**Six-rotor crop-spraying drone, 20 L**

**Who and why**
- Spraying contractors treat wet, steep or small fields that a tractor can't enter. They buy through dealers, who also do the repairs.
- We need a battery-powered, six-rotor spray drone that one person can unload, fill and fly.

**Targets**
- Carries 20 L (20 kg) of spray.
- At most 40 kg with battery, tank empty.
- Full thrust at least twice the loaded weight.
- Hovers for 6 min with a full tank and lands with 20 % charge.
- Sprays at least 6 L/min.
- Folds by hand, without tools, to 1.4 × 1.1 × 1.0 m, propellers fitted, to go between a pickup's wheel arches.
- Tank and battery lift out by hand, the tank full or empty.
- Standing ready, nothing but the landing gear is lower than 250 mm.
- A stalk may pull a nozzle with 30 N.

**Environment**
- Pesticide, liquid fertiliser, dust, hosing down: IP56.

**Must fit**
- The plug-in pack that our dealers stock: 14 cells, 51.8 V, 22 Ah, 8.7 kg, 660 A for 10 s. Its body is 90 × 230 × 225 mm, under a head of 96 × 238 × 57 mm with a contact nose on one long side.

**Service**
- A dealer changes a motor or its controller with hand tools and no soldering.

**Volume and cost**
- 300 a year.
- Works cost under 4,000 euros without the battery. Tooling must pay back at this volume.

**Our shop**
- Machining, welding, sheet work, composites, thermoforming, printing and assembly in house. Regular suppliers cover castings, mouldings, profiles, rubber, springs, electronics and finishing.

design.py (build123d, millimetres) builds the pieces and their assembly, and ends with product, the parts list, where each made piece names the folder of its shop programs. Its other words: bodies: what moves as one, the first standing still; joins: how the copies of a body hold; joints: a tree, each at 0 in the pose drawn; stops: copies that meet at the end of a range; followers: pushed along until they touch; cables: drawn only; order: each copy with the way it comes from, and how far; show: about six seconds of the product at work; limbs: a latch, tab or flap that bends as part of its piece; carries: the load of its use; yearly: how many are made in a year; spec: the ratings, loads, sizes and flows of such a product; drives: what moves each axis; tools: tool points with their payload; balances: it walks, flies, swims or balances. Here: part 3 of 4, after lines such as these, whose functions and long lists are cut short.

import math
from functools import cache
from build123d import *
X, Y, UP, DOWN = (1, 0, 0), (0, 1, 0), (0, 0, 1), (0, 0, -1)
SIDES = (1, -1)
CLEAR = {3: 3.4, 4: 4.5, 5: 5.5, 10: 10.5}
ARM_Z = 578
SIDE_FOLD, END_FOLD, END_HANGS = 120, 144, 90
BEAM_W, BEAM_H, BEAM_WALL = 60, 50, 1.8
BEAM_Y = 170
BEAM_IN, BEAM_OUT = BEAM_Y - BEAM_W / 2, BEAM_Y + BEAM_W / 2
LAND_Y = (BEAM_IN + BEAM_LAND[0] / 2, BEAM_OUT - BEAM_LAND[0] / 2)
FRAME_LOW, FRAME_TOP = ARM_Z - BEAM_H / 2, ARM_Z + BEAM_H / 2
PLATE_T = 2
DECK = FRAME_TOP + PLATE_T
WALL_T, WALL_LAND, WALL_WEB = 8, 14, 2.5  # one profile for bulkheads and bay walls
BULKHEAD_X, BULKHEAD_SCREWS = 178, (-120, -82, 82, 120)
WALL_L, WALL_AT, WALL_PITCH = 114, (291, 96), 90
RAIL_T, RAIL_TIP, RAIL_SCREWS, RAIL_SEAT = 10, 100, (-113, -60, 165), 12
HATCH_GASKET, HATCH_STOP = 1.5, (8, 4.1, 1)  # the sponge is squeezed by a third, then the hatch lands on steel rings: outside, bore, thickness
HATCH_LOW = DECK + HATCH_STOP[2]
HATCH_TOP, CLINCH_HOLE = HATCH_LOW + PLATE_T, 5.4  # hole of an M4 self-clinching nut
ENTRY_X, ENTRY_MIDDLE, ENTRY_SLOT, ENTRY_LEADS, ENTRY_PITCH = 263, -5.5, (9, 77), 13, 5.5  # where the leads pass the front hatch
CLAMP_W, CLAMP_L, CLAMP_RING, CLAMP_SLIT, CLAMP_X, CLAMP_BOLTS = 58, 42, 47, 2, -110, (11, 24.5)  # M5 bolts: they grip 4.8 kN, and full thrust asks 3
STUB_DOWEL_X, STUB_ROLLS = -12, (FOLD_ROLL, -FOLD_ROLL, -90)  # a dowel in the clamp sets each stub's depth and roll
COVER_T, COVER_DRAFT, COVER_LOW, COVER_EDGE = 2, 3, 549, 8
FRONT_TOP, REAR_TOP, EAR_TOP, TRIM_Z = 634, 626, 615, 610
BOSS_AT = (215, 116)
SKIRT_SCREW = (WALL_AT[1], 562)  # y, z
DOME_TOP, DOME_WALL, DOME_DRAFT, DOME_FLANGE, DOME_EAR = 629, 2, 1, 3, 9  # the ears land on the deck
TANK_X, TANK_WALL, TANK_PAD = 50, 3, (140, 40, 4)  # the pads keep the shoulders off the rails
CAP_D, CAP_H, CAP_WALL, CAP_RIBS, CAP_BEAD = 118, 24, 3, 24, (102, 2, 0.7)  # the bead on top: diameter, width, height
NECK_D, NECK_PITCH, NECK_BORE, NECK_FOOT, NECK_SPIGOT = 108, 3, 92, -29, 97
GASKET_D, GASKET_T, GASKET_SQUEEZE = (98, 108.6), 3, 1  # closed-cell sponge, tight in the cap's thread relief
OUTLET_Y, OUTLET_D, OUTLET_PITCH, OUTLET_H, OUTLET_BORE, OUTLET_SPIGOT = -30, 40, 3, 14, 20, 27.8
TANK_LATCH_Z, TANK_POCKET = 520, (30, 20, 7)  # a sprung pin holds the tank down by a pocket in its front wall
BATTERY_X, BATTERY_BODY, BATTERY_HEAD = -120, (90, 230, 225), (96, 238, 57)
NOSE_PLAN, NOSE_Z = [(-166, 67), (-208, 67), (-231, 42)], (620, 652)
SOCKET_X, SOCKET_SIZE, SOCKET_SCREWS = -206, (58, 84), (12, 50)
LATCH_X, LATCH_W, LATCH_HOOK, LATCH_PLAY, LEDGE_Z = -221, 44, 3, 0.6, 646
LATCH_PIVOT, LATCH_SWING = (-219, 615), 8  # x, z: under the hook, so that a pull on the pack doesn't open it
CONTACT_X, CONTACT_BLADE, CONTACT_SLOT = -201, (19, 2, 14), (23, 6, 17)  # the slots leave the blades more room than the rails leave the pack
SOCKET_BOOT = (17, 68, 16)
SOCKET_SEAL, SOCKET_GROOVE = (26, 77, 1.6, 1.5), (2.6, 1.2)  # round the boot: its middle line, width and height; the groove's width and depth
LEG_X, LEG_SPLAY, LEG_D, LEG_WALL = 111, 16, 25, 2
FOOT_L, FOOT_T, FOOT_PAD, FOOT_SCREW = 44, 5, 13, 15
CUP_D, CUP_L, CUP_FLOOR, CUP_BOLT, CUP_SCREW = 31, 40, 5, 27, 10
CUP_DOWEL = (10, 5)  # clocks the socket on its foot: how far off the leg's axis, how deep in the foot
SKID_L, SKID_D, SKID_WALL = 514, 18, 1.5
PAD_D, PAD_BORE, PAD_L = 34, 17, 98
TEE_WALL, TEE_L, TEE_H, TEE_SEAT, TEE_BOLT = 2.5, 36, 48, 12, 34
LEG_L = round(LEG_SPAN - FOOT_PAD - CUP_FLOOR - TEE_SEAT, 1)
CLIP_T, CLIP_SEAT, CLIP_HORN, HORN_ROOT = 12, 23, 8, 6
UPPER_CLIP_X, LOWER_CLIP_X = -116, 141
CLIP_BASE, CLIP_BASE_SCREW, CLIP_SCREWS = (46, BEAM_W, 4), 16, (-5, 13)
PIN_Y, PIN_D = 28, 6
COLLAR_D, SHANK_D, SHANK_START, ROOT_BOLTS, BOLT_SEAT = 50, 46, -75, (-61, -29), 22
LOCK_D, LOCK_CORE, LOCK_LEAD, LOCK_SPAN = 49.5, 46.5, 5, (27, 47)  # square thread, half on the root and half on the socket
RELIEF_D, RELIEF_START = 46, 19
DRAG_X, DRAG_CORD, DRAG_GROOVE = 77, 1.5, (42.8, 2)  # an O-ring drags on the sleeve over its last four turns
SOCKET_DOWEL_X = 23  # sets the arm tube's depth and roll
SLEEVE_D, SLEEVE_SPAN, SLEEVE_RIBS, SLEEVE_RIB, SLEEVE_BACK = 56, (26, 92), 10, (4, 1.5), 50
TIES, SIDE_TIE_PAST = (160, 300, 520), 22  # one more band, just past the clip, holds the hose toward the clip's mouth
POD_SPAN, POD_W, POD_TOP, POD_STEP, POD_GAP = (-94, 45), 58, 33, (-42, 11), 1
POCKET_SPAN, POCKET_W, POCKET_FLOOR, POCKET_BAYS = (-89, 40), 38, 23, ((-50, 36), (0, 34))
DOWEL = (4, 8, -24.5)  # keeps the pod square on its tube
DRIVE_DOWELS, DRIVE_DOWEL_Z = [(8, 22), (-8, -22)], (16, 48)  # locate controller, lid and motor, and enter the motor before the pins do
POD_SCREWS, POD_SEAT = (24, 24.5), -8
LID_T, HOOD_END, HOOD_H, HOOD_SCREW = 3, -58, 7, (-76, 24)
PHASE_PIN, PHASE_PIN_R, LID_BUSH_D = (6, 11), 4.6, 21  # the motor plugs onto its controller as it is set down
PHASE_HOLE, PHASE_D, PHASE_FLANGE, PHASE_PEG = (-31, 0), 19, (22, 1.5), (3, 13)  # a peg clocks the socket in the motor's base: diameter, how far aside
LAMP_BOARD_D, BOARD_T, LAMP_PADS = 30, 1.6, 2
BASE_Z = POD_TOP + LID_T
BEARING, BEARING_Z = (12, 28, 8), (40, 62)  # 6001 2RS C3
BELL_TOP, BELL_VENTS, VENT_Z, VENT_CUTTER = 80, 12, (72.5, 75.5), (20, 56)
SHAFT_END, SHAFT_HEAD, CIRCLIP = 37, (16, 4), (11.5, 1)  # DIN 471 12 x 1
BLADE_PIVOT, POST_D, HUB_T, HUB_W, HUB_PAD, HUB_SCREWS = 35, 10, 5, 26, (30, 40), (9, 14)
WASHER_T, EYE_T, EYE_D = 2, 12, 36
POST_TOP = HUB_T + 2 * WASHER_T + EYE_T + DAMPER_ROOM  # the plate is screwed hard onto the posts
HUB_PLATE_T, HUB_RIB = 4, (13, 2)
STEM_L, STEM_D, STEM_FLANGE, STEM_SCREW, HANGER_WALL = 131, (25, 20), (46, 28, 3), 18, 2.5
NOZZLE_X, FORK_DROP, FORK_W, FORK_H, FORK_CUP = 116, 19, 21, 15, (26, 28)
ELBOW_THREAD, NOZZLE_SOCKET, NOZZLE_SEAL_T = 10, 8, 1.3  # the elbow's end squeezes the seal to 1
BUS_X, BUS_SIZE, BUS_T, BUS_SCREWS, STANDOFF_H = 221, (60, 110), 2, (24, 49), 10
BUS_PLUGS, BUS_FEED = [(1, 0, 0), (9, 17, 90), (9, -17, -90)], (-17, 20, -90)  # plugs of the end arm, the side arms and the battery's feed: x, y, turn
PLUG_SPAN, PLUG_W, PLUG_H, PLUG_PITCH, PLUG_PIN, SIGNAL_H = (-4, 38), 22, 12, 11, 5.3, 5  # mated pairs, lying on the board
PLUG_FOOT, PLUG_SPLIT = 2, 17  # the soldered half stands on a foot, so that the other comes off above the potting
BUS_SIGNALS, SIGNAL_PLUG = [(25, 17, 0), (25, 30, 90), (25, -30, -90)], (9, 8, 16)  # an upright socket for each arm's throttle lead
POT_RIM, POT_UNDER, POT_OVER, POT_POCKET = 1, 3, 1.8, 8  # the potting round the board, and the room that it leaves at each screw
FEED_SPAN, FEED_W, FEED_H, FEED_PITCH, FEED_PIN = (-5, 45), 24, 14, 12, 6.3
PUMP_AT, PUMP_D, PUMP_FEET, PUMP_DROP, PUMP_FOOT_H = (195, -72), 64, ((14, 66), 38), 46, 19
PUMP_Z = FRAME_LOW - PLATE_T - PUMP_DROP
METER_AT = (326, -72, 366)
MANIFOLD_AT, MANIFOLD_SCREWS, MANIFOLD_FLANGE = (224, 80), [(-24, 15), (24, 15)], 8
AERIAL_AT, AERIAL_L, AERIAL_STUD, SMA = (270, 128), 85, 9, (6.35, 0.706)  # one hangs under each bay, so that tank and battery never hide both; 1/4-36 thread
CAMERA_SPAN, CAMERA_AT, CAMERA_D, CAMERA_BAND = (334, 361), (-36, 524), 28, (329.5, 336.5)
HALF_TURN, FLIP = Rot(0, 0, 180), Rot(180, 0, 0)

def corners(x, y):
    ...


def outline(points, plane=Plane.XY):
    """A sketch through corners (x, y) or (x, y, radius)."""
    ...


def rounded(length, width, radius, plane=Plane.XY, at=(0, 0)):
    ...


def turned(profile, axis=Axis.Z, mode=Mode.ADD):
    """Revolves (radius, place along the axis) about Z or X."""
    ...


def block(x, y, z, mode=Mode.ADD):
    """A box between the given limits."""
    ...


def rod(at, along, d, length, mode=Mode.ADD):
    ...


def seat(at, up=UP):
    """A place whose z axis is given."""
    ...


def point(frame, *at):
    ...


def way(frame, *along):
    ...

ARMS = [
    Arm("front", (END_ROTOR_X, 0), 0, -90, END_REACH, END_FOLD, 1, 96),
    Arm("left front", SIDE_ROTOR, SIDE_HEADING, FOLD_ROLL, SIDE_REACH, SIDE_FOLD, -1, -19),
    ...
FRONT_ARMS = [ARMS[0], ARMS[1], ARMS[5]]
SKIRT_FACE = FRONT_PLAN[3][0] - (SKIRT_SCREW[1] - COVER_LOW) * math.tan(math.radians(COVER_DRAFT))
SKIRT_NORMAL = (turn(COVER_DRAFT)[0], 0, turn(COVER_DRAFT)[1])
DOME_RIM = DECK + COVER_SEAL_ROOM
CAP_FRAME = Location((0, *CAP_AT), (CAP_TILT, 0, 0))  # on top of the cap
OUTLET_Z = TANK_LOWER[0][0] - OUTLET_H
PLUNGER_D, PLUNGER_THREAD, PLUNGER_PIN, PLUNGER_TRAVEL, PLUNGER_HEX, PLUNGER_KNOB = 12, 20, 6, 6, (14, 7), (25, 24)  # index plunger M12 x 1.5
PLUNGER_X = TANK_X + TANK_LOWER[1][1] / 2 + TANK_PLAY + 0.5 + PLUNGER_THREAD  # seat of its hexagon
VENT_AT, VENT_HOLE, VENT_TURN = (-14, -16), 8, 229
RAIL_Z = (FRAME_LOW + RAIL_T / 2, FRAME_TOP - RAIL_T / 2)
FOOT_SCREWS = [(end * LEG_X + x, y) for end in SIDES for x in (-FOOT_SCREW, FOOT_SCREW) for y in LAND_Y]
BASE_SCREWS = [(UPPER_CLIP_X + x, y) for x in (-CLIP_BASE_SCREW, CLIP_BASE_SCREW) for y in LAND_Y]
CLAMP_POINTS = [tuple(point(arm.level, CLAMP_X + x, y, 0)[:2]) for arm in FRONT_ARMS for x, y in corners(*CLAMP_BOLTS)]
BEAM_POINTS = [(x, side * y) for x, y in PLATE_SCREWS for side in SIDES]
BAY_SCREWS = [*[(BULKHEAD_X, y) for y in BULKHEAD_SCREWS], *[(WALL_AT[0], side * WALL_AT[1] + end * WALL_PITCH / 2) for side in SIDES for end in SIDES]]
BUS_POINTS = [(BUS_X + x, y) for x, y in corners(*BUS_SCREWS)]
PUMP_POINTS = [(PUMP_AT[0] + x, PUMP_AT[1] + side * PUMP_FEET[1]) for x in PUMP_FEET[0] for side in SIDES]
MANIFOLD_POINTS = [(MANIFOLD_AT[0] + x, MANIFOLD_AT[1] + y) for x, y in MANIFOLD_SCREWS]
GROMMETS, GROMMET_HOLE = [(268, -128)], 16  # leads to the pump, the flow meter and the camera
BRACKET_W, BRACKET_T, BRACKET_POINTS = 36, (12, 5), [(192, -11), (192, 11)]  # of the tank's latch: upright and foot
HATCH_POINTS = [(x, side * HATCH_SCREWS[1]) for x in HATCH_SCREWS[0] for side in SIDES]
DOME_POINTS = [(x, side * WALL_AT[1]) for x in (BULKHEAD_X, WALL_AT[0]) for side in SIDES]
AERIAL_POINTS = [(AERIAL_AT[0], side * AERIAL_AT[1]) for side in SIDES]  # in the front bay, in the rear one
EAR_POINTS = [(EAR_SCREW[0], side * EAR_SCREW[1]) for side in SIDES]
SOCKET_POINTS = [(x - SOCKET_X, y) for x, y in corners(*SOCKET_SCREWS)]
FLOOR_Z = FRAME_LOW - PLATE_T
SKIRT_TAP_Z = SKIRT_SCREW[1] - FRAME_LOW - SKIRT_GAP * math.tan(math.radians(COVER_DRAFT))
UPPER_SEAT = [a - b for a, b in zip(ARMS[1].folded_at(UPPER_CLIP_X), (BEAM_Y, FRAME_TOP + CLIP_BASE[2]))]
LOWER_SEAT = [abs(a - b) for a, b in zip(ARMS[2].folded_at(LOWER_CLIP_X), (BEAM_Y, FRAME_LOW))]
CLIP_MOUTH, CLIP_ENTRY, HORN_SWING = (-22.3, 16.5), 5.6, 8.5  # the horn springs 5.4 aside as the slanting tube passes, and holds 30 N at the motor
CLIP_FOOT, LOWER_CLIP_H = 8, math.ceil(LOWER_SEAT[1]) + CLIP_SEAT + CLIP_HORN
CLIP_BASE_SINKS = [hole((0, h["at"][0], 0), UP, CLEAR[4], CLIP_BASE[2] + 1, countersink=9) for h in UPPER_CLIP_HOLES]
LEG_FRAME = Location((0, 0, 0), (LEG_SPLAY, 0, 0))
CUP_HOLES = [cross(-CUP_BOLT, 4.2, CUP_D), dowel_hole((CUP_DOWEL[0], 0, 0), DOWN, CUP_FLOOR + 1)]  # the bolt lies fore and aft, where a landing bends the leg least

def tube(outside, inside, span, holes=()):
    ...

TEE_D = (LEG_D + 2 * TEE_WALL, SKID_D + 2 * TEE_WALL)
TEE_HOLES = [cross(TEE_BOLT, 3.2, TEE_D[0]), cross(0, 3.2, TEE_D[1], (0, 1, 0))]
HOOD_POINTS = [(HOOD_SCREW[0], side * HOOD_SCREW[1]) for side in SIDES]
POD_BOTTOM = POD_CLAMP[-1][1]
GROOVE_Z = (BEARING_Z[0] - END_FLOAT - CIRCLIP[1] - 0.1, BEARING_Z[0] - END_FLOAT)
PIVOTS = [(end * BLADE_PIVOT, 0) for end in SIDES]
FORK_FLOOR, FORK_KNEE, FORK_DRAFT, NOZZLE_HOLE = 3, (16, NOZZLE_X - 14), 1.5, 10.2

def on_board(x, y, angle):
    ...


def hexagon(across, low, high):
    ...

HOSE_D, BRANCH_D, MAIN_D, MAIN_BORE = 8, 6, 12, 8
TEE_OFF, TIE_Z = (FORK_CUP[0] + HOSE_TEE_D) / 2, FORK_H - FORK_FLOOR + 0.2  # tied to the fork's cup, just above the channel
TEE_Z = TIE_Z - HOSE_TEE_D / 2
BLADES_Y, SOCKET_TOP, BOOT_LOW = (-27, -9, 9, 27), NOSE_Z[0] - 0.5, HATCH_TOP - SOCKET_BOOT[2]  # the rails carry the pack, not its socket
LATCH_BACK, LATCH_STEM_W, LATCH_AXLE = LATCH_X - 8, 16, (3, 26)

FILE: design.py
@cache
def make_battery_latch():
    """A pawl that rocks in the socket: the battery's nose pushes it back on its way down, and so does a thumb on its rib."""
    (x, z), top, hook = LATCH_PIVOT, NOSE_Z[1] + 2, LEDGE_Z + LATCH_PLAY
    with BuildPart() as latch:
        extrude(outline([(x + 3.5, z - 3.5, 3), (x + 3.5, z + 3.5, 3), (LATCH_X, z + 3.5), (LATCH_X, hook), (LATCH_BACK, hook), (LATCH_BACK, z - 2, 2)], Plane.XZ), LATCH_STEM_W / 2, both=True)
        extrude(outline([(LATCH_X, hook - 14), (LATCH_X, hook), (LATCH_X + LATCH_HOOK, hook), (LATCH_X + LATCH_HOOK, hook + 1.2), (LATCH_X - 1.5, top), (LATCH_BACK, top, 2), (LATCH_BACK, hook - 14)], Plane.XZ),
                LATCH_W / 2, both=True)
        extrude(rounded(3.5, 28, 1.5, Plane.XY.offset(top), (LATCH_X - 4.2, 0)), 4)
        rod((x, -LATCH_AXLE[1] / 2, z), Y, *LATCH_AXLE)
    return latch.part


def socket_ring(width):
    outer, inner = (rounded(SOCKET_SEAL[0] + by, SOCKET_SEAL[1] + by, 6 + by / 2, Plane.XY.offset(HATCH_TOP), (CONTACT_X, 0)) for by in (width, -width))
    return outer - inner


@cache
def make_socket_seal():
    with BuildPart() as seal:
        extrude(socket_ring(SOCKET_SEAL[2]), SOCKET_SEAL[3])
    return seal.part


@cache
def make_hatch_stop():
    return tube(*HATCH_STOP[:2], (0, HATCH_STOP[2]))


@cache
def make_battery_socket():
    """Its blades are pointed; their four leads are potted into the boot beneath, a pair from each end."""
    (length, thick, high), (x, z) = CONTACT_BLADE, LATCH_PIVOT
    with BuildPart() as socket:
        extrude(rounded(*SOCKET_SIZE, 6, Plane.XY.offset(HATCH_TOP), (SOCKET_X, 0)), SOCKET_TOP - HATCH_TOP)
        extrude(rounded(2 * SOCKET_SCREWS[0] + 10, 2 * SOCKET_SCREWS[1] + 10, 5, Plane.XY.offset(HATCH_TOP), (SOCKET_X, 0)), 6)
        extrude(rounded(*SOCKET_BOOT[:2], 3, Plane.XY.offset(HATCH_TOP), (CONTACT_X, 0)), -SOCKET_BOOT[2])
        for y in BLADES_Y:
            loft([outline([(CONTACT_X + a, y + b) for a, b in ((-dx, -dy), (dx, -dy), (dx, dy), (-dx, dy))], Plane.XY.offset(SOCKET_TOP + up))
                  for up, dx, dy in ((0, length / 2, thick / 2), (high - 3, length / 2, thick / 2), (high, length / 2 - 2, 0.25))], ruled=True)
        block((LATCH_BACK - 2, x + 4.5), (-LATCH_STEM_W / 2 - 0.1, LATCH_STEM_W / 2 + 0.1), (z - 4.5, SOCKET_TOP), Mode.SUBTRACT)
        rod((x, -LATCH_AXLE[1] / 2 - 0.1, z), Y, LATCH_AXLE[0] + 0.1, LATCH_AXLE[1] + 0.2, Mode.SUBTRACT)
        extrude(socket_ring(SOCKET_GROOVE[0]), SOCKET_GROOVE[1], mode=Mode.SUBTRACT)
        for px, py in SOCKET_POINTS:
            rod((-px, py, HATCH_TOP), UP, 4, 6, Mode.SUBTRACT)
    return socket.part


@cache
def make_plunger_body():
    with BuildPart() as body:
        rod((0, 0, 0), DOWN, PLUNGER_D, PLUNGER_THREAD)
        chamfer(body.edges().group_by(Axis.Z)[0], 0.9)
        hexagon(PLUNGER_HEX[0], 0, PLUNGER_HEX[1])
        Hole(PLUNGER_PIN / 2 + 0.03)
    return body.part


@cache
def make_plunger_pin():
    pin, tip, low, r, high = PLUNGER_PIN / 2, -PLUNGER_THREAD - PLUNGER_TRAVEL, PLUNGER_HEX[1] + 0.3, PLUNGER_KNOB[0] / 2, PLUNGER_KNOB[1]
    with BuildPart() as plunger:
        turned([(0, tip), (pin - 0.5, tip), (pin, tip + 0.5), (pin, low), (0.6 * r, low), (0.6 * r, low + 8, 5), (r, low + 14, 2), (r, low + high, 6), (0, low + high)])
    return plunger.part


BARB_D, BARB_BORE, BARB_L = 8.4, 6, 13
PUMP_L, PUMP_PORT, PORT_REACH = 140, (116, -6), 44


@cache
def make_pump():
    """Drawn from the back of its motor; the head lies toward +x, with a barb to each side."""
    with BuildPart() as pump:
        turned([(0, 0), (PUMP_D / 2, 0, 4), (PUMP_D / 2, 86), (0, 86)], Axis.X)
        extrude(rounded(56, 62, 12, Plane.YZ.offset(84)), PUMP_L - 92)
        extrude(rounded(40, 48, 10, Plane.YZ.offset(PUMP_L - 8)), 8)
        extrude(rounded(66, 2 * PUMP_FEET[1] + 14, 6, Plane.XY.offset(PUMP_DROP - PUMP_FOOT_H), (sum(PUMP_FEET[0]) / 2, 0)), 6)
        rod((PUMP_PORT[0], -PORT_REACH, PUMP_PORT[1]), (0, 1, 0), BARB_D, 2 * PORT_REACH)
        rod((PUMP_PORT[0], -PORT_REACH, PUMP_PORT[1]), (0, 1, 0), BARB_BORE, 2 * PORT_REACH, Mode.SUBTRACT)
        turned([(0, 4), (4.05, 4), (4.05, 14), (20, 14), (20, 64), (4.05, 64), (4.05, 88), (12, 88), (12, 100), (0, 100)], Axis.X, Mode.SUBTRACT)
        rod((0, 0, 0), (1, 0, 0), 8.1, 5, Mode.SUBTRACT)
        for x, y in PUMP_POINTS:
            rod((x - PUMP_AT[0], y - PUMP_AT[1], PUMP_DROP), DOWN, 12, PUMP_FOOT_H - 5)
            rod((x - PUMP_AT[0], y - PUMP_AT[1], PUMP_DROP), DOWN, CLEAR[4], PUMP_FOOT_H, Mode.SUBTRACT)
    return pump.part


@cache
def make_pump_rotor():
    with BuildPart() as rotor:
        turned([(0, 4.1), (4, 4.1), (4, 14.1), (19.5, 14.1), (19.5, 63.9), (4, 63.9), (4, 99), (0, 99)], Axis.X)
        rod((90, 0, 1.5), (1, 0, 0), 18, 8)  # eccentric
    return rotor.part


METER_REACH = 34


@cache
def make_flow_meter():
    with BuildPart() as meter:
        extrude(rounded(40, 36, 15, Plane.XZ), 11, both=True)
        with Locations(*[(x, 0, z) for x, z in corners(15, 14)]):
            Cylinder(4, 18, rotation=(90, 0, 0))
        rod((-METER_REACH, 0, 0), (1, 0, 0), BARB_D, 2 * METER_REACH)
        rod((-METER_REACH, 0, 0), (1, 0, 0), BARB_BORE, 2 * METER_REACH, Mode.SUBTRACT)
    return meter.part


MANIFOLD_PORTS, MANIFOLD_L = (-27, -9, 9, 27), 76


@cache
def make_manifold():
    """A hose barb toward +x, four 8 mm push-in outlets downward."""
    with BuildPart() as block_:
        extrude(rounded(MANIFOLD_L, 20, 4), -20)
        rod((0, 0, -10), (1, 0, 0), BARB_D, MANIFOLD_L / 2 + BARB_L)
        extrude(rounded(62, 24, 4, at=(0, 9)), -MANIFOLD_FLANGE)
        for x in MANIFOLD_PORTS:
            rod((x, 0, -20), DOWN, 14, 8)
            rod((x, 0, -10), DOWN, HOSE_D, 18, Mode.SUBTRACT)
        rod((-33, 0, -10), (1, 0, 0), BARB_BORE, 90, Mode.SUBTRACT)
        for x, y in MANIFOLD_SCREWS:
            rod((x, y, 0), DOWN, CLEAR[4], MANIFOLD_FLANGE, Mode.SUBTRACT)
    return block_.part


OUTLET_PORT, COUPLING_D, COUPLING_MOUTH, COUPLING_NOSE = (53, -14), 19, 36, (10, 16)  # the coupling lies behind a leg


@cache
def make_outlet_cap():
    """Screw cap with strainer, from the end of the tank's outlet. Its elbow swivels, and ends in a coupling that shuts when the plug is drawn."""
    with BuildPart() as cap:
        turned([(OUTLET_D / 2, 10), (OUTLET_D / 2 + 3.5, 10), (OUTLET_D / 2 + 3.5, -4, 2), (9, -4), (9, -22, 3), (0, -22), (0, 26), (8, 26, 2), (9, 0), (OUTLET_D / 2, 0)])
        rod((0, 0, OUTLET_PORT[1]), X, 14, COUPLING_MOUTH)
        rod((COUPLING_MOUTH, 0, OUTLET_PORT[1]), (-1, 0, 0), COUPLING_D, COUPLING_NOSE[1] + 4)
        extrude(rounded(10, 12, 2, Plane.XZ, (COUPLING_MOUTH - 6, OUTLET_PORT[1])), COUPLING_D / 2 + 4)  # thumb latch
        rod((COUPLING_MOUTH, 0, OUTLET_PORT[1]), (-1, 0, 0), *COUPLING_NOSE, Mode.SUBTRACT)
        rod((0, 0, OUTLET_PORT[1]), UP, 9, 38, Mode.SUBTRACT)
        rod((-4, 0, OUTLET_PORT[1]), (1, 0, 0), BARB_BORE, 40, Mode.SUBTRACT)
        with Locations((0, 0, 14)), PolarLocations(0, 3):
            Box(24, 2, 18, mode=Mode.SUBTRACT)
    return cap.part


@cache
def make_coupling_plug():
    """The hose's half of the coupling, drawn from the socket's mouth."""
    nose, bore, end = COUPLING_NOSE[0] / 2, BARB_BORE / 2, OUTLET_PORT[0] - COUPLING_MOUTH
    with BuildPart() as plug:
        turned([(bore, -COUPLING_NOSE[1]), (nose - 1, -COUPLING_NOSE[1]), (nose, 1.5 - COUPLING_NOSE[1]), (nose, 0), (8, 0), (8, end - BARB_L, 1), (BARB_D / 2, end - BARB_L), (BARB_D / 2, end), (bore, end)], Axis.X)
    return plug.part


PORT_X, PORT_Z = PUMP_AT[0] + PUMP_PORT[0], PUMP_Z + PUMP_PORT[1]
# Each hose: the mouth and direction of its first port, points on its way, the mouth and direction of its last port
HOSES = {
    "Tank hose": [((TANK_X + OUTLET_PORT[0], OUTLET_Y, OUTLET_Z + OUTLET_PORT[1]), X), ((METER_AT[0] - METER_REACH, *METER_AT[1:]), X)],
    "Suction hose": [((METER_AT[0] + METER_REACH, *METER_AT[1:]), X), ((388, -96, 410), (-0.2, -0.6, 1)), ((322, -156, 462), (-0.6, -0.1, 1)), ((PORT_X, PUMP_AT[1] - PORT_REACH, PORT_Z), Y)],
    "Pressure hose": [((PORT_X, PUMP_AT[1] + PORT_REACH, PORT_Z), Y), ((PORT_X + 3, 36, 526), (0, 1, 0.4)), ((MANIFOLD_AT[0] + MANIFOLD_L / 2 + BARB_L, MANIFOLD_AT[1], FRAME_LOW - PLATE_T - 10), (-1, 0, 0))],
}


@cache
def make_hose(name):
    places, ways = ([Vector(v) for v in column] for column in zip(*HOSES[name]))
    with BuildPart() as hose:
        with BuildLine() as path:
            Line(places[0] - ways[0] * BARB_L, places[0])
            Spline(*places, tangents=[w.normalized() for w in ways])
            Line(places[-1], places[-1] + ways[-1] * BARB_L)
        with BuildSketch(Plane(places[0] - ways[0] * BARB_L, z_dir=ways[0])) as section:
            Circle(MAIN_D / 2)
            Circle(MAIN_BORE / 2, mode=Mode.SUBTRACT)
        sweep(section.sketch, path.line)
    return hose.part


@cache
def make_hose_clip():
    """Ear clip, pinched shut."""
    with BuildPart() as clip_:
        with BuildSketch():
            Circle(MAIN_D / 2 + 0.3)
            with Locations((MAIN_D / 2 + 1, 0)):
                RectangleRounded(3, 4, 0.8)
            Circle(MAIN_D / 2 - 0.2, mode=Mode.SUBTRACT)
        extrude(amount=2.5, both=True)
    return clip_.part


@cache
def make_cap_vent():
    """Breather plug with its keeper strap."""
    with BuildPart() as vent:
        turned([(1, -CAP_WALL - 3), (VENT_HOLE / 2, -CAP_WALL - 3), (VENT_HOLE / 2 + 0.6, -CAP_WALL), (VENT_HOLE / 2, -CAP_WALL), (VENT_HOLE / 2, 0), (11, 0), (11, 3), (7.5, 4), (7, 14, 3), (1, 14)])
        block((-42, -9), (-2.5, 2.5), (0, 1.5))
        rod((-46, 0, 0), UP, 18, 1.5)
        rod((-46, 0, 0), UP, 9, 1.5, Mode.SUBTRACT)
    return vent.part


# Avionics on the front deck and its hatch: (x, y, z, turn), (length, width, height)
MODULES = {"Flight controller": ((222, 0, HATCH_TOP, 0), (54, 72, 17)), "Bus hub": ((228, -52, HATCH_TOP, 0), (46, 24, 12)),
           "Power module": ((259, 106, DECK, -90), (54, 34, 14)), "Receiver": ((256, -105, DECK, 90), (52, 40, 13))}
MODULE_SOCKET = 4


@cache
def make_module(name):
    length, width, high = MODULES[name][1]
    with BuildPart() as case:
        extrude(rounded(length, width, 4), high)
        chamfer(case.edges().group_by(Axis.Z)[-1], 1.5)
        for end in SIDES:  # rows of sockets
            block((end * length / 2, end * (length / 2 - MODULE_SOCKET)), (-width / 2 + 6, width / 2 - 6), (3, high - 3), Mode.SUBTRACT)
    return case.part


@cache
def make_antenna():
    """The compass sits in its tip, 100 mm above the nearest power leads."""
    with BuildPart() as mast:
        turned([(0, 0), (16, 0), (16, 22), (13.5, 26), (12.5, 84, 5), (0, 84)])
    return mast.part


@cache
def make_radio_aerial():
    """A dipole that hangs from a floor plate by its threaded stud."""
    with BuildPart() as whip:
        turned([(0, AERIAL_STUD), (SMA[0] / 2, AERIAL_STUD), (SMA[0] / 2, 0), (5.5, 0), (5.5, -16), (4, -20), (3.2, -AERIAL_L, 2.5), (0, -AERIAL_L)])
    return whip.part


@cache
def make_aerial_nut():
    with BuildPart() as nut:
        hexagon(9, 0, 2.5)
        Hole(SMA[0] / 2)
    return nut.part


@cache
def make_standoff():
    across = 5.5
    with BuildPart() as post:
        Cylinder(0.59 * across, STANDOFF_H, align=(Align.CENTER, Align.CENTER, Align.MIN))
        chamfer(post.edges().filter_by(GeomType.CIRCLE), 0.08 * across)
        with BuildSketch():
            RegularPolygon(across / 2, 6, major_radius=False, rotation=30)
        extrude(amount=STANDOFF_H, mode=Mode.INTERSECT)
        Hole(1.5)
    return post.part


def lying_plug(span, width, high):
    """A mated pair on its board, keyed by two cut corners; the half toward +x pulls off with its leads."""
    extrude(outline([(-width / 2, 0), (width / 2, 0), (width / 2, high - 3), (width / 2 - 3, high), (3 - width / 2, high), (-width / 2, high - 3)], Plane.YZ.offset(span[0])), span[1] - span[0])
    block((span[0], PLUG_SPLIT), (-width / 2, width / 2), (-PLUG_FOOT, 0))


@cache
def make_power_plug():
    """An arm's plug: two poles, and above them three ways for its throttle lead."""
    with BuildPart() as plug:
        lying_plug(PLUG_SPAN, PLUG_W, PLUG_H)
        block(PLUG_SPAN, (-5, 5), (PLUG_H, PLUG_H + SIGNAL_H))
    return plug.part


@cache
def make_feed_plug():
    with BuildPart() as plug:
        lying_plug(FEED_SPAN, FEED_W, FEED_H)
    return plug.part


@cache
def make_signal_plug():
    """A mated, upright pair, keyed by a rib; its upper half pulls off with the throttle lead."""
    length, width, high = SIGNAL_PLUG
    with BuildPart() as plug:
        block((-length / 2, length / 2), (-width / 2, width / 2), (-PLUG_FOOT, high / 2))
        extrude(rounded(length - 2, width - 3, 1), high)
        block((-1, 1), (0, width / 2 - 0.5), (0, high))
    return plug.part


@cache
def make_bus_potting():
    """Cast round the board in an open mould once its plugs and leads are soldered: it covers every joint, pad and fuse."""
    with BuildPart() as potting:
        extrude(rounded(*[size + 2 * POT_RIM for size in BUS_SIZE], 4 + POT_RIM, Plane.XY.offset(-POT_UNDER)), POT_UNDER + BUS_T + POT_OVER)
        extrude(rounded(*BUS_SIZE, 4), BUS_T, mode=Mode.SUBTRACT)
        with Locations(*corners(*BUS_SCREWS)):
            Hole(POT_POCKET / 2)
        for plug, places in ((make_power_plug(), BUS_PLUGS), (make_feed_plug(), [BUS_FEED]), (make_signal_plug(), BUS_SIGNALS)):
            with Locations(*[Pos(0, 0, BUS_T + PLUG_FOOT) * on_board(*at) for at in places]):
                add(plug, mode=Mode.SUBTRACT)
    return potting.part


ENTRY_Y = [ENTRY_MIDDLE + (k - (ENTRY_LEADS - 1) / 2) * ENTRY_PITCH for k in range(ENTRY_LEADS)]


@cache
def make_lead_entry():
    """A rubber strip with a slit hole for each lead, drawn from the hatch's top."""
    width, length = ENTRY_SLOT
    with BuildPart() as strip:
        extrude(rounded(width + 4, length + 4, 5), 1.5)
        extrude(rounded(width + 0.4, length + 0.4, 4.2), -PLATE_T - 2)
        with Locations(*[(0, y - ENTRY_MIDDLE) for y in ENTRY_Y]):
            Hole(1.5)
    return strip.part


@cache
def make_camera():
    """With the band and strap by which it hangs from the front arm's root."""
    (back, front), (y, z), r = CAMERA_SPAN, CAMERA_AT, CAMERA_D / 2
    with BuildPart() as camera:
        extrude(outline([(-12, ARM_Z - 14), (12, ARM_Z - 14), (y + 9, z - 6), (y - 9, z + 6)], Plane.YZ.offset(CAMERA_BAND[1])), -4)
        rod((CAMERA_BAND[0], 0, ARM_Z), X, SHANK_D + 4, CAMERA_BAND[1] - CAMERA_BAND[0])
        rod((CAMERA_BAND[0], 0, ARM_Z), X, SHANK_D, CAMERA_BAND[1] - CAMERA_BAND[0], Mode.SUBTRACT)
        with BuildPart(mode=Mode.PRIVATE) as case:
            turned([(0, back), (r, back, 3), (r, front - 4, 5), (7.5, front - 4), (7.5, front), (6, front), (5.5, front - 1), (0, front - 1)], Axis.X)
        with Locations((0, y, z)):
            add(case.part)
    return camera.part


@cache
def make_ear_spacer():
    with BuildPart() as sleeve:
        Cylinder(4, EAR_TOP - COVER_T - DECK, align=(Align.CENTER, Align.CENTER, Align.MIN))
        chamfer(sleeve.edges().filter_by(GeomType.CIRCLE), 0.2)
        Hole(4.3 / 2)
    return sleeve.part


SEAL_T, SEAL_SQUEEZED = 1.5, 1.3


@cache
def make_sealing_washer():
    return tube(8, 4.2, (0, SEAL_T))


@cache
def make_skirt_pad():
    return tube(9, 5, (0, 5.5))


@cache
def make_grommet():
    """Drawn from the plate's upper face; it is slit, and its barb springs out under the plate."""
    shank, bore = GROMMET_HOLE / 2 - 0.05, 6.5
    with BuildPart() as bush:
        turned([(bore, 1.6, 1), (shank + 1.5, 1.6, 0.5), (shank + 1.5, 0), (shank, 0), (shank, -PLATE_T), (shank + 0.45, -PLATE_T), (shank - 0.4, -6), (bore, -6)])
        block((0, GROMMET_HOLE), (-1.5, 1.5), (-6, 2), Mode.SUBTRACT)
    return bush.part


@cache
def make_lead_bush():
    """Seals the phase socket in the pod's lid"""
    return tube(LID_BUSH_D + 0.2, PHASE_D - 0.4, (-LID_T, 0))


@cache
def make_skid_plug():
    with BuildPart() as plug:
        turned([(0, 3), (SKID_D / 2, 3, 2), (SKID_D / 2, 0), (SKID_D / 2 - SKID_WALL + 0.03, 0), (SKID_D / 2 - SKID_WALL + 0.03, -11), (5, -12), (5, 0), (0, 0)])
    return plug.part


# Layout: where each copy lies, what it moves with, and the order of assembly
# Every screw in a metal thread is set with medium threadlocker, which is listed as no join

PLACES, BODIES, JOINS, ORDER = {}, {"frame": []}, [], []
JOINTS, STOPS, DRIVES, CABLES, LIMBS, FOLLOWERS = [], [], [], [], [], []
SCREWS = {}
BAYS = (Location(), HALF_TURN)  # front, rear


def place(piece, at=Location(), body="frame"):
    PLACES.setdefault(piece, []).append(at)
    name = f"{piece}-{len(PLACES[piece])}"
    BODIES.setdefault(body, []).append(name)
    return name


def put(copies, coming_from=None, travel=60, steps=ORDER):
    step = {"put": [copies] if isinstance(copies, str) else list(copies)}
    steps.append({**step, "from": list(coming_from), "travel": travel} if coming_from else step)
    return copies


def tie_on(copies, steps=ORDER):
    steps.append({"put": list(copies), "in_place": "tied"})
    return copies


def group(name, steps, coming_from, travel, into=ORDER):
    into += [{"group": name, "steps": steps}, {"put": ["@" + name], "from": list(coming_from), "travel": travel}]


def join(a, others, how):
    JOINS.extend([a, b, how] for b in ([others] if isinstance(others, str) else others))


def screws(standard, d, length, points, up, body="frame", steps=ORDER, reach=6):
    piece = {"ISO4762": "Cap", "ISO7380": "Button", "ISO10642": "Sunk"}[standard] + f" screw M{d}x{length}"
    SCREWS[piece] = (standard, d, length)
    return put([place(piece, seat(p, up), body) for p in points], up, length + reach, steps)


def nuts(d, points, up, body="frame", steps=ORDER):
    return put([place(f"Lock nut M{d}", seat(p, up), body) for p in points], up, 14, steps)


def at_z(points, z, frame=Location()):
    return [point(frame, x, y, z) for x, y in points]


def reverse(along):
    return [-v for v in along]


def clinch(plate, points, out, steps):
    join(plate, put([place("Clinch nut", seat(p, out)) for p in points], out, 10, steps), "press")  # their shanks are swaged into the sheet


def plate_screws(z, up):
    screws("ISO7380", 4, 10, [p for bay in BAYS for p in at_z(BAY_SCREWS, z, bay)], up)
    screws("ISO7380", 5, 12, [p for bay in BAYS for p in at_z(BEAM_POINTS, z, bay)], up)


def lay_frame():
    front_floor = put(place("Front floor plate", Pos(0, 0, FLOOR_Z)))
    clinch(front_floor, at_z(PUMP_POINTS + MANIFOLD_POINTS + BRACKET_POINTS, FRAME_LOW), UP, ORDER)
    join(front_floor, put([place("Grommet", Pos(*p, FRAME_LOW)) for p in GROMMETS], UP, 10), "snap")
    beams = put([place("Left beam"), place("Right beam")], UP)
    put(place("Rear floor plate", HALF_TURN * Pos(0, 0, FLOOR_Z)), DOWN, 20)
    put([place("Bulkhead", bay * Pos(BULKHEAD_X, 0, FRAME_LOW)) for bay in BAYS], UP)
    put([place("Bay wall", bay * Pos(WALL_AT[0], side * WALL_AT[1], FRAME_LOW)) for bay in BAYS for side in SIDES], UP)
    plate_screws(FLOOR_Z, DOWN)
    posts = [p for bay in BAYS for p in at_z(BUS_POINTS, 0, bay)]
    put([place("Standoff", Pos(x, y, FRAME_LOW)) for x, y, _ in posts], UP, 20)
    screws("ISO7380", 3, 6, [(x, y, FLOOR_Z) for x, y, _ in posts], DOWN)

    aerials = [point(bay, *at, 0)[:2] for bay, at in zip(BAYS, AERIAL_POINTS)]
    put([place("Radio aerial", Pos(*at, FLOOR_Z)) for at in aerials], DOWN, 20)
    put([place("Aerial nut", Pos(*at, FRAME_LOW)) for at in aerials], UP, 20)

    for arm, collar in zip(ARMS, put([place("Root clamp", arm.level * Pos(CLAMP_X, 0, 0)) for arm in ARMS], UP)):
        steps = []
        stub = put(place("Stub tube", arm.stub), steps=steps)
        join(stub, put([place("Nut strip", arm.stub * half) for half in (Location(), FLIP)], way(arm.level, *X), 60, steps), "glue")
        group(arm.name + " stub", steps, way(arm.level, *X), 80)
        join(collar, stub, "clamp")
        join(collar, put(place("Dowel", arm.level * Pos(CLAMP_X + STUB_DOWEL_X, 0, BEAM_H / 2 - 0.2 - DOWEL[1])), UP, 20), "press")
    for k, bay in enumerate(BAYS):
        steps = []
        clinch(put(place("Top plate", bay * Pos(0, 0, FRAME_TOP)), steps=steps), at_z(HATCH_POINTS, FRAME_TOP, bay), DOWN, steps)
        group(f"deck {k}", steps, UP, 20)
    plate_screws(DECK, UP)
    screws("ISO4762", 5, 65, [p for bay in BAYS for p in at_z(CLAMP_POINTS, DECK, bay)], UP)
    nuts(5, [p for bay in BAYS for p in at_z(CLAMP_POINTS, FLOOR_Z, bay)], DOWN)

    for side, beam in zip(SIDES, beams):
        put([place("Guide rail", Pos(0, 0, z) * (Location() if side > 0 else FLIP)) for z in RAIL_Z], (0, -side, 0), 30)
        screws("ISO4762", 4, 20, [(x, side * (BEAM_IN - RAIL_SEAT), z) for x in RAIL_SCREWS for z in RAIL_Z], (0, -side, 0), reach=35)
        join(beam, put(place("Tank pad", Pos(TANK_X, side * (BEAM_Y - 6), FRAME_TOP)), UP, 10), "glue")

    put(place("Latch bracket"), DOWN, 20)
    screws("ISO7380", 4, 10, at_z(BRACKET_POINTS, FLOOR_Z - BRACKET_T[1]), DOWN)
    plunger = seat((PLUNGER_X, 0, TANK_LATCH_Z), X)
    put([place("Plunger body", plunger), place("Plunger pin", plunger, "tank latch")], X, 35)
    # The plunger's spring lies undrawn inside it
    JOINTS.append({"name": "tank latch", "type": "slide", "on": "frame", "moves": "tank latch", "at": point(plunger, 0, 0, 0), "axis": X, "range": [0, PLUNGER_TRAVEL]})


def plug_at(bay, plug):
    return bay * Pos(BUS_X, 0, BUS_TOP + PLUG_FOOT) * on_board(*plug)


def lay_bays():
    """Boards and pump go into the closed frame, and come out of it the same way."""
    for k, bay in enumerate(BAYS):
        steps = []
        at = bay * Pos(BUS_X, 0, FRAME_LOW + STANDOFF_H)
        board = put(place("Bus board", at), steps=steps)
        plugs = [*[place("Power plug", plug_at(bay, plug)) for plug in BUS_PLUGS], *[place("Signal plug", plug_at(bay, plug)) for plug in BUS_SIGNALS], place("Feed plug", plug_at(bay, BUS_FEED))]
        join(board, put(plugs, UP, 20, steps), "solder")  # only one half of each pair is soldered; the other pulls off with its leads
        potting = place("Bus potting", at)
        steps.append({"put": [potting], "in_place": "poured"})
        join(board, potting, "glue")
        group(f"board {k}", steps, UP, 60)
        screws("ISO7380", 3, 6, at_z(BUS_POINTS, BUS_TOP, bay), UP, reach=45)

    pump = Pos(*PUMP_AT, PUMP_Z)
    motor = put([place("Pump", pump), place("Pump rotor", pump, "pump rotor")], DOWN, 20)
    screws("ISO4762", 4, 25, at_z(PUMP_POINTS, FLOOR_Z - PUMP_FOOT_H), DOWN)
    put(place("Manifold", Pos(*MANIFOLD_AT, FLOOR_Z)), DOWN, 20)
    screws("ISO4762", 4, 12, at_z(MANIFOLD_POINTS, FLOOR_Z - MANIFOLD_FLANGE), DOWN)
    JOINTS.append({"name": "pump", "type": "hinge", "on": "frame", "moves": "pump rotor", "at": point(pump, 0, 0, 0), "axis": [1, 0, 0]})
    DRIVES.append({"joint": "pump", "by": motor, "rated": 0.2, "peak": 0.4, "speed": 18000})


def module_at(name):
    x, y, z, angle = MODULES[name][0]
    return Location((x, y, z), (0, 0, angle))


def lay_hatches():
    """The bays are shut once the arms and the battery's feeds are plugged in."""
    for number, bay in enumerate(BAYS, 1):
        join(f"Top plate-{number}", put(place("Hatch gasket", bay * Pos(0, 0, DECK)), UP, 20), "glue")  # self-adhesive
        put([place("Hatch stop", bay * Pos(x, y, DECK)) for x, y in HATCH_POINTS], UP, 10)
    steps = []
    hatch = put(place("Avionics hatch", Pos(0, 0, HATCH_LOW)), steps=steps)
    join(hatch, put(place("Lead entry", Pos(ENTRY_X, ENTRY_MIDDLE, HATCH_TOP)), UP, 10, steps), "press")
    group("front hatch", steps, UP, 20)
    steps = []
    put(place("Deck hatch", HALF_TURN * Pos(0, 0, HATCH_LOW)), steps=steps)
    put([place("Battery socket"), place("Battery latch", body="latch"), place("Socket seal", Pos(0, 0, SOCKET_GROOVE[1] - SOCKET_SEAL[3]))], UP, 30, steps)
    screws("ISO7380", 4, 8, at_z(SOCKET_POINTS, HATCH_LOW, HALF_TURN), DOWN, steps=steps)
    group("rear hatch", steps, UP, 40)
    screws("ISO7380", 4, 8, [p for bay in BAYS for p in at_z(HATCH_POINTS, HATCH_TOP, bay)], UP)
    # The avionics sit on double-sided foam pads, which damp them and peel off
    for name, ((_, _, z, _), _) in MODULES.items():
        join(hatch if z == HATCH_TOP else "Top plate-1", put(place(name, module_at(name)), UP, 20), "glue")
    join("Top plate-1", put([place("Antenna", Pos(BOSS_AT[0], side * BOSS_AT[1], DECK)) for side in SIDES], UP, 20), "glue")
    steps = []  # the two clamp bolts that lie under the lid have sealant under their heads
    join(put(place("Avionics lid"), steps=steps), put(place("Cover seal", Pos(0, 0, DECK)), DOWN, 10, steps), "glue")  # self-adhesive
    group("lid", steps, UP, 100)
    screws("ISO7380", 4, 16, at_z(DOME_POINTS, DOME_RIM + DOME_FLANGE), UP)


def place_clip(piece, at, seat_at, tube_):
    """A clip whose far horn springs aside for the folding arm."""
    clip_, (x, y) = place(piece, at), seat_at
    root, reach = y + HORN_ROOT, CLIP_SEAT + CLIP_HORN + 3
    LIMBS.append({"name": clip_ + " horn", "of": clip_, "box": [[x - reach, root, -CLIP_T], [x + reach, y + reach, CLIP_T]], "at": point(at, x - CLIP_SEAT, root, 0), "axis": way(at, *UP), "range": [0, HORN_SWING]})
    FOLLOWERS.append({"joint": clip_ + " horn", "between": [clip_, tube_], "toward": -1})
    return clip_


def lay_clips():
    for side, front_tube, rear_tube in ((1, "Side arm tube-1", "Side arm tube-2"), (-1, "Side arm tube-4", "Side arm tube-3")):
        outward = Location() if side > 0 else HALF_TURN
        base, steps = Pos(UPPER_CLIP_X, side * BEAM_Y, FRAME_TOP) * outward, []
        put(place("Clip base", base), steps=steps)
        put(place_clip("Upper clip", base * Plane.YZ.location * Pos(0, CLIP_BASE[2], 0), UPPER_SEAT, front_tube), UP, 20, steps)
        screws("ISO10642", 4, 12, [point(base, *h["at"]) for h in CLIP_BASE_SINKS], DOWN, steps=steps)
        group(f"clip {side}", steps, UP, 20)
        screws("ISO7380", 4, 12, [(x, side * y, FRAME_TOP + CLIP_BASE[2]) for x, y in BASE_SCREWS], UP)
        put(place_clip("Lower clip", Pos(LOWER_CLIP_X, side * BEAM_Y, FRAME_LOW) * outward * Rot(0, 180, 0) * Plane.YZ.location, LOWER_SEAT, rear_tube), DOWN, 20)
        screws("ISO4762", 4, 16, [(LOWER_CLIP_X, side * y, FRAME_LOW - CLIP_FOOT) for y in LAND_Y], DOWN)


def bolt(frame, h, across, d, length, body="frame", steps=ORDER):
    """A bolt and lock nut through a cross hole."""
    head, along = Vector(point(frame, *h["at"])), Vector(way(frame, *h["along"]))
    screws("ISO7380", d, length, [tuple(head)], tuple(-along), body, steps)
    nuts(d, [tuple(head + along * across)], tuple(along), body, steps)

def lay_landing_gear():
    for side in SIDES:
        middle = Pos(0, side * BEAM_Y, FRAME_LOW) * (Location() if side > 0 else HALF_TURN)
        feet = [middle * Pos(end * LEG_X, 0, 0) for end in SIDES]
        cups = [foot * LEG_FRAME * Pos(0, 0, -FOOT_PAD) for foot in feet]
        down_leg = way(cups[0], *DOWN)
        pads = put([place("Leg foot", foot) for foot in feet], DOWN, 20)
        screws("ISO7380", 4, 12, [(x, side * y, FRAME_LOW - FOOT_T) for x, y in FOOT_SCREWS], DOWN)
        for pad, cup in zip(pads, cups):
            join(pad, put(place("Dowel", cup * Pos(CUP_DOWEL[0], 0, CUP_DOWEL[1] - DOWEL[1])), down_leg, 20), "press")
        put([place("Leg socket", cup) for cup in cups], down_leg, 20)
        screws("ISO4762", CUP_SCREW, 16, [point(cup, 0, 0, -CUP_FLOOR) for cup in cups], down_leg)

        skid_axis, steps = middle * LEG_FRAME * Pos(0, 0, -FOOT_PAD - CUP_FLOOR - LEG_L - TEE_SEAT), []
        along_skid = skid_axis * Rot(0, 90, 0)
        skid = put(place("Skid", along_skid), steps=steps)
        join(skid, put(place("Skid pad", along_skid), (1, 0, 0), SKID_L, steps), "press")
        for end in SIDES:
            out, tee = way(skid_axis, end, 0, 0), skid_axis * Pos(end * LEG_X, 0, 0) * (Location() if side < 0 else HALF_TURN)
            put(place("Skid tee", tee), out, 200, steps)
            bolt(tee, TEE_HOLES[1], TEE_D[1], 3, 30, steps=steps)
            join(skid, put(place("Skid pad", along_skid * Pos(0, 0, end * (SKID_L - PAD_L) / 2)), out, PAD_L + 10, steps), "press")
            join(skid, put(place("Skid plug", seat(point(skid_axis, end * SKID_L / 2, 0, 0), out)), out, 20, steps), "press")
            put(place("Leg", tee * Pos(0, 0, TEE_SEAT + LEG_L)), reverse(down_leg), 50, steps)
            bolt(tee, TEE_HOLES[0], TEE_D[0], 3, 35, steps=steps)
        group(f"skid {side}", steps, down_leg, 60)
        for cup, head_out in zip(cups, reversed(BAYS)):
            bolt(cup * head_out, CUP_HOLES[0], CUP_D, 4, 40)


def lay_fold(arm):
    body, sleeve_body, out = arm.name + " arm", arm.name + " sleeve", way(arm.fold, 1, 0, 0)
    head_way = way(arm.fold * (FLIP if way(arm.fold, *UP)[2] < -0.5 or way(arm.fold, *UP)[1] > 0.9 else Location()), *UP)
    root = place("Fold root", arm.fold)
    if arm is ARMS[0]:
        steps = []
        join(put(root, steps=steps), put(place("Camera"), reverse(out), 20, steps), "clamp")
        group("camera", steps, out, 70)
    else:
        put(root, out, 70)
    join(root, f"Stub tube-{ARMS.index(arm) + 1}", "glue")
    for side in SIDES:
        screws("ISO7380", 4, 10, [point(arm.fold, x, 0, side * BOLT_SEAT) for x in ROOT_BOLTS], way(arm.fold, 0, 0, side))

    steps = []
    tube_ = put(place("Side arm tube" if arm.sprays else "End arm tube", arm.pod, body), steps=steps)
    socket = put(place("Fold socket", arm.fold, body), reverse(out), 100, steps)
    join(tube_, socket, "glue")
    across = way(arm.fold, *Y)
    join(socket, put(place("Dowel", seat(point(arm.fold, SOCKET_DOWEL_X, RELIEF_D / 2 - DOWEL[1], 0), across), body), across, 20, steps), "press")
    drag = place("Sleeve O-ring", seat(point(arm.fold, DRAG_X, 0, 0), out), body)
    steps.append({"put": [drag], "in_place": "opened"})
    group(body, steps, across, 70)
    pin = Vector(point(arm.fold, 0, PIN_Y, 0))
    put(place("Fold pin", seat(pin + Vector(head_way) * COLLAR_D / 2, head_way)), head_way, 65)
    nuts(5, [tuple(pin - Vector(head_way) * COLLAR_D / 2)], reverse(head_way))
    sleeve = place("Lock sleeve", arm.fold, sleeve_body)
    ORDER.append({"put": [sleeve], "path": [list(Vector(out) * far) for far in (25, arm.reach + 15)], "lead": LOCK_LEAD, "at": point(arm.fold, 0, 0, 0)})

    # A side arm's range ends in its clip. An end arm hangs plumb, and can be swung on from there until it meets the body.
    JOINTS.append({"name": arm.name + " fold", "type": "hinge", "on": "frame", "moves": body, "at": list(pin), "axis": way(arm.fold, *UP), "range": [0, arm.fold_angle],
                   "after": stowed(arm), "holds_by": [sleeve, root]})
    JOINTS.append({"name": arm.name + " lock", "type": "screw", "on": body, "moves": sleeve_body, "at": point(arm.fold, 0, 0, 0), "axis": out, "pitch": LOCK_LEAD,
                   "range": [0, UNLOCKED], "comes_out": True, "holds_by": [drag, sleeve]})
    STOPS.append({"joint": arm.name + " fold", "at": 0, "between": [socket, root]})
    return tube_


UNLOCKED = 360 * SLEEVE_BACK / LOCK_LEAD
BLADE_RANGE = (-108, 120)


def stowed(arm):
    """Before an arm folds: propeller across it, both blades toward the body, sleeve back; a front side arm waits for the one behind it."""
    across = (arm.heading + 90 - arm.propeller + 90) % 180 - 90
    first = 90 if (arm.propeller + across - arm.heading) % 360 < 180 else -90
    across += {"left rear": -20, "right rear": 20, "left front": 6, "right front": -6}.get(arm.name, 0)  # clear of beams and tank
    pose = {arm.name + " rotor": across * arm.sense, arm.name + " blade 1": first, arm.name + " blade 2": -first, arm.name + " lock": UNLOCKED}
    if arm.name.endswith(" front"):
        behind = next(a for a in ARMS if a.name == arm.name.replace("front", "rear"))
        pose |= stowed(behind) | {behind.name + " fold": SIDE_FOLD}
    return pose


def lay_drive(arm, tube_):
    body, rotor_body, pod, out = arm.name + " arm", arm.name + " rotor", arm.pod, way(arm.pod, 1, 0, 0)
    housing = put(place("Pod", pod, body), UP, 30)
    join(housing, put([place("Drive dowel", pod * Pos(x, y, DRIVE_DOWEL_Z[0]), body) for x, y in DRIVE_DOWELS], UP, 20), "press")
    # The controller's leads go in plug first, through slot, tube, fold and stub, and can be drawn back the same way
    join(housing, put(place("Motor controller", pod * Pos(0, 0, POCKET_FLOOR), body), UP, 30), "glue")  # heat-conducting silicone, which can be cut free
    lid = put(place("Pod lid", pod * Pos(0, 0, POD_TOP), body), UP, 20)
    join(lid, put(place("Lead bush", pod * Pos(*PHASE_HOLE, BASE_Z), body), UP, 20), "press")
    screws("ISO4762", 3, 16, at_z(HOOD_POINTS, BASE_Z + HOOD_H, pod), UP, body)

    motor, bell = [], []
    base = put(place("Motor base", pod, body), steps=motor)
    stator, _, socket = put([place(piece, pod, body) for piece in ("Stator core", "Stator winding", "Phase socket")], UP, 45, motor)
    join(base, [stator, socket], "glue")
    yoke = put(place("Motor yoke", arm.rotor, rotor_body), steps=bell)
    magnets = put(place("Magnet ring", arm.rotor, rotor_body), UP, 30, bell)
    top = put(place("Motor bell", arm.rotor, rotor_body), UP, 20, bell)
    shaft = put(place("Motor shaft", arm.rotor, rotor_body), UP, 60, bell)
    join(yoke, magnets, "glue")
    join(top, [yoke, shaft], "press")

    def bearing(z, steps):
        """Pressed onto the shaft by its inner ring; the outer ring slides into the base."""
        outer, inner = put([place("Bearing outer ring", pod * Pos(0, 0, z), body), place("Bearing inner ring", pod * Pos(0, 0, z), rotor_body)], DOWN, 40, steps)
        join(shaft, inner, "press")
        join(base, outer, "glue")

    bearing(BEARING_Z[1], bell)
    group(arm.name + " bell", bell, UP, 50, motor)
    bearing(BEARING_Z[0], motor)
    motor.append({"put": [place("Circlip", arm.rotor * Pos(0, 0, GROOVE_Z[1] - CIRCLIP[1]), rotor_body)], "in_place": "opened"})
    group(arm.name + " motor", motor, UP, 20)
    pinned = []
    join(put(place("Pod clamp", pod, body), steps=pinned), put(place("Dowel", pod * Pos(0, 0, DOWEL[2]), body), UP, 30, pinned), "press")
    group(arm.name + " clamp", pinned, DOWN, 30)
    screws("ISO4762", 4, 50, at_z(corners(*POD_SCREWS), POD_SEAT, pod), DOWN, body)

    lamp, end = [], pod * Pos(POD_SPAN[1], 0, 0) * Rot(0, 90, 0)
    lens = put(place("Lamp lens", end, body), steps=lamp)
    join(lens, [put(place("Lamp board", end * Pos(0, 0, -2 - BOARD_T), body), reverse(out), 20, lamp), tube_], "glue")  # a bead of silicone, which also seals the tube
    group(arm.name + " lamp", lamp, out, 20)

    JOINTS.append({"name": rotor_body, "type": "hinge", "on": body, "moves": rotor_body, "at": point(pod, 0, 0, BELL_TOP), "axis": [0, 0, arm.sense]})
    DRIVES.append({"joint": rotor_body, "by": [stator, magnets], "rated": 4, "peak": 10, "speed": 24000})


def lay_propeller(arm):
    """The slotted holders that keep the folded blades in transport are packing, and come off before flight."""
    body, hub = arm.name + " rotor", arm.rotor * Pos(0, 0, BELL_TOP)
    steps = []
    join(put(place("Hub", hub, body), steps=steps), put([place("Blade post", hub * Pos(x, y, 0), body) for x, y in PIVOTS], DOWN, 35, steps), "press")
    group(arm.name + " hub", steps, UP, 20)
    screws("ISO4762", 4, 12, at_z(corners(*HUB_SCREWS), HUB_T, hub), UP, body)
    for number, half in enumerate(BAYS, 1):
        name, post = f"{arm.name} blade {number}", hub * half * Pos(BLADE_PIVOT, 0, HUB_T)
        put(place("Blade washer", post, body), UP, 25)
        eye, moulded = post * Pos(0, 0, WASHER_T + EYE_T / 2), []
        blade_ = put(place("Blade CCW" if arm.sense > 0 else "Blade CW", eye, name), steps=moulded)
        bush = put(place("Blade bush", eye, name), UP, 20, moulded)
        join(blade_, bush, "overmould")
        group(name, moulded, UP, 25)
        washer = put(place("Blade washer", post * Pos(0, 0, WASHER_T + EYE_T), body), UP, 20)
        put(place("Blade damper", post * Pos(0, 0, 2 * WASHER_T + EYE_T), body), UP, 20)
        JOINTS.append({"name": name, "type": "hinge", "on": body, "moves": name, "at": point(eye, 0, 0, 0), "axis": UP,
                       "range": sorted(arm.sense * a for a in BLADE_RANGE), "holds_by": [washer, bush]})
    put(place("Hub plate", hub * Pos(0, 0, POST_TOP), body), UP, 20)
    screws("ISO4762", 5, 10, at_z(PIVOTS, POST_TOP + HUB_PLATE_T + HUB_RIB[1], hub), UP, body)


FORK_Z = POD_BOTTOM - STEM_L


def tee_side(arm):
    """The pod's frame, turned so that +y points to the nearer end of the drone."""
    return arm.pod * BAYS[way(arm.pod, *Y)[0] * arm.pod.position.X < 0]


def clip_station(arm):
    return arm.station(UPPER_CLIP_X if arm in FRONT_ARMS else LOWER_CLIP_X)


def mouth_side(arm):
    """The turn about a side arm from its underside to the side that its clip leaves open."""
    return (arm.roll + 90) % 360 - 180


def lay_hanger(arm, tube_):
    body, swivel, pod, steps = arm.name + " arm", arm.name + " fork", tee_side(arm), []
    floor = pod * Pos(0, 0, FORK_Z)
    fork = put(place("Hanger fork", floor, swivel), steps=steps)
    tee = put(place("Hose tee", floor * Pos(0, TEE_OFF, TEE_Z), swivel), way(pod, *Y), 20, steps)
    join(tie_on([place("Tee tie", floor * Pos(0, 0, TIE_Z), swivel)], steps)[0], [fork, tee], "tie")
    stem = put(place("Hanger stem", pod * Pos(0, 0, POD_BOTTOM), body), UP, 40, steps)
    screws("ISO4762", 5, 14, [point(floor, 0, 0, 3)], UP, body, steps, reach=STEM_L)
    put(place("Swivel washer", floor * Pos(0, 0, -FORK_FLOOR - 1), body), DOWN, 14, steps)
    nuts(5, [point(floor, 0, 0, -FORK_FLOOR - 1)], DOWN, body, steps)
    # The lock nut sets the fork's friction. Only its feed hose limits it, to about a third of a turn each way
    JOINTS.append({"name": swivel, "type": "hinge", "on": body, "moves": swivel, "at": point(floor, 0, 0, 0), "axis": UP, "holds_by": [stem, fork]})
    for half in BAYS:
        end = floor * half * Pos(NOZZLE_X, 0, -FORK_DROP)
        put(place("Nozzle elbow", end * HALF_TURN, swivel), UP, 30, steps)
        for piece, drop in (("Nozzle seal", NOZZLE_SOCKET), ("Nozzle body", 0), ("Nozzle cap", 0)):
            put(place(piece, end * Pos(0, 0, -FORK_FLOOR - drop), swivel), DOWN, 20, steps)
    group(arm.name + " hanger", steps, DOWN, 20)
    screws("ISO4762", 3, 10, at_z([(end * STEM_SCREW, 0) for end in SIDES], POD_BOTTOM - STEM_FLANGE[2], pod), DOWN, body)
    bands = [*[(x, 0) for x in TIES], (clip_station(arm) + SIDE_TIE_PAST, mouth_side(arm))]
    join(tube_, tie_on([place("Hose band", arm.level * Location((x, 0, 0), (angle, 0, 0)), body) for x, angle in bands]), "tie")


def lay_covers():
    walls = iter(f"Bay wall-{k}" for k in range(1, 5))
    for bay, cover_ in zip(BAYS, ("Front cover", "Rear cover")):
        for side in SIDES:
            pad = seat(point(bay, WALL_AT[0] + WALL_T / 2, side * WALL_AT[1], FRAME_LOW + SKIRT_TAP_Z), way(bay, *X))
            join(next(walls), put(place("Skirt pad", pad), way(bay, *X), 10), "glue")
        put([place("Ear spacer", bay * Pos(x, y, DECK)) for x, y in EAR_POINTS], UP, 10)
        put(place(cover_, bay), UP, 170)
        skirt = [point(bay, SKIRT_FACE, side * SKIRT_SCREW[0], SKIRT_SCREW[1]) for side in SIDES]
        for points, out, length in ((at_z(EAR_POINTS, EAR_TOP, bay), UP, 20), (skirt, way(bay, *SKIRT_NORMAL), 16)):
            put([place("Sealing washer", seat(p, out)) for p in points], out, 10)
            screws("ISO7380", 4, length, [tuple(Vector(p) + Vector(out) * SEAL_SQUEEZED) for p in points], out)


def lay_tank():
    tank_at, steps = Pos(TANK_X, 0, 0), []
    tank = put(place("Tank", tank_at), steps=steps)
    join(tank, put(place("Tank neck", tank_at * CAP_FRAME), way(CAP_FRAME, *UP), 20, steps), "weld")
    join(tank, put(place("Tank outlet", tank_at * Pos(0, OUTLET_Y, OUTLET_Z) * FLIP), DOWN, 20, steps), "weld")
    put(place("Outlet cap", tank_at * Pos(0, OUTLET_Y, OUTLET_Z)), DOWN, 40, steps)
    group("tank", steps, UP, 320)
    ORDER[-1]["aside"] = {"Plunger pin-1": [PLUNGER_TRAVEL, 0, 0]}
    join(tank, ["Tank pad-1", "Tank pad-2"], "rests")  # with the coupling parted and the plunger drawn it lifts out, full or empty; that is no joint here

    plug = put(place("Coupling plug", tank_at * Pos(COUPLING_MOUTH, OUTLET_Y, OUTLET_Z + OUTLET_PORT[1])), X, 30)
    meter = place("Flow meter", Pos(*METER_AT))
    for (name, route), ports in zip(HOSES.items(), ((plug, meter), (meter, "Pump-1"), ("Pump-1", "Manifold-1"))):
        hose = place(name)
        ORDER.append({"put": [hose], "in_place": "threaded"})
        join(hose, ports, "press")  # stretched over barbs, which are drawn plain
        if name == "Tank hose":
            put(meter, X, 30)
        for (mouth, along), inward in zip((route[0], route[-1]), (-1, 1)):
            clip_ = place("Hose clip", seat(Vector(mouth) + Vector(along) * inward * BARB_L / 2, along))
            ORDER.append({"put": [clip_], "in_place": "opened"})  # slid loose onto the hose beforehand, then pinched
            join(hose, clip_, "crimp")

    top, steps = tank_at * CAP_FRAME, []
    up = way(top, *UP)
    cap = put(place("Tank cap", top, "cap"), steps=steps)
    join(cap, put(place("Cap gasket", top * Pos(0, 0, -CAP_WALL - GASKET_T), "cap"), reverse(up), 30, steps), "press")
    join(cap, put(place("Cap vent", top * Location((*VENT_AT, 0), VENT_TURN), "cap"), up, 20, steps), "snap")
    group("cap", steps, up, 40)
    JOINTS.append({"name": "cap", "type": "screw", "on": "frame", "moves": "cap", "at": point(top, 0, 0, 0), "axis": up, "pitch": NECK_PITCH, "range": [0, 7 * 360], "comes_out": True})


def lay_battery():
    pack, strap, gauge = (place(piece, body="battery") for piece in ("Battery", "Battery strap", "Battery gauge"))
    contacts = [place("Battery contact", Pos(CONTACT_X, y, NOSE_Z[0]), "battery") for y in BLADES_Y]
    join(pack, gauge, "glue")
    join(pack, contacts, "press")
    ORDER.append({"put": [pack, strap, gauge, *contacts], "from": UP, "travel": 300, "aside": {"Battery latch-1": [-LATCH_HOOK - 1, 0, 0]}})
    JOINTS.append({"name": "battery", "type": "slide", "on": "frame", "moves": "battery", "at": [BATTERY_X, 0, FRAME_TOP], "axis": UP, "range": [0, 260], "comes_out": True,
                   "after": {"latch": LATCH_SWING}, "holds_by": ["Battery latch-1", pack]})
    # The latch's return spring lies undrawn inside the bought socket
    JOINTS.append({"name": "latch", "type": "hinge", "on": "frame", "moves": "latch", "at": [LATCH_PIVOT[0], 0, LATCH_PIVOT[1]], "axis": [0, -1, 0], "range": [0, LATCH_SWING]})


BUS_TOP = FRAME_LOW + STANDOFF_H + BUS_T
lay_frame()
lay_bays()
lay_landing_gear()
lay_clips()
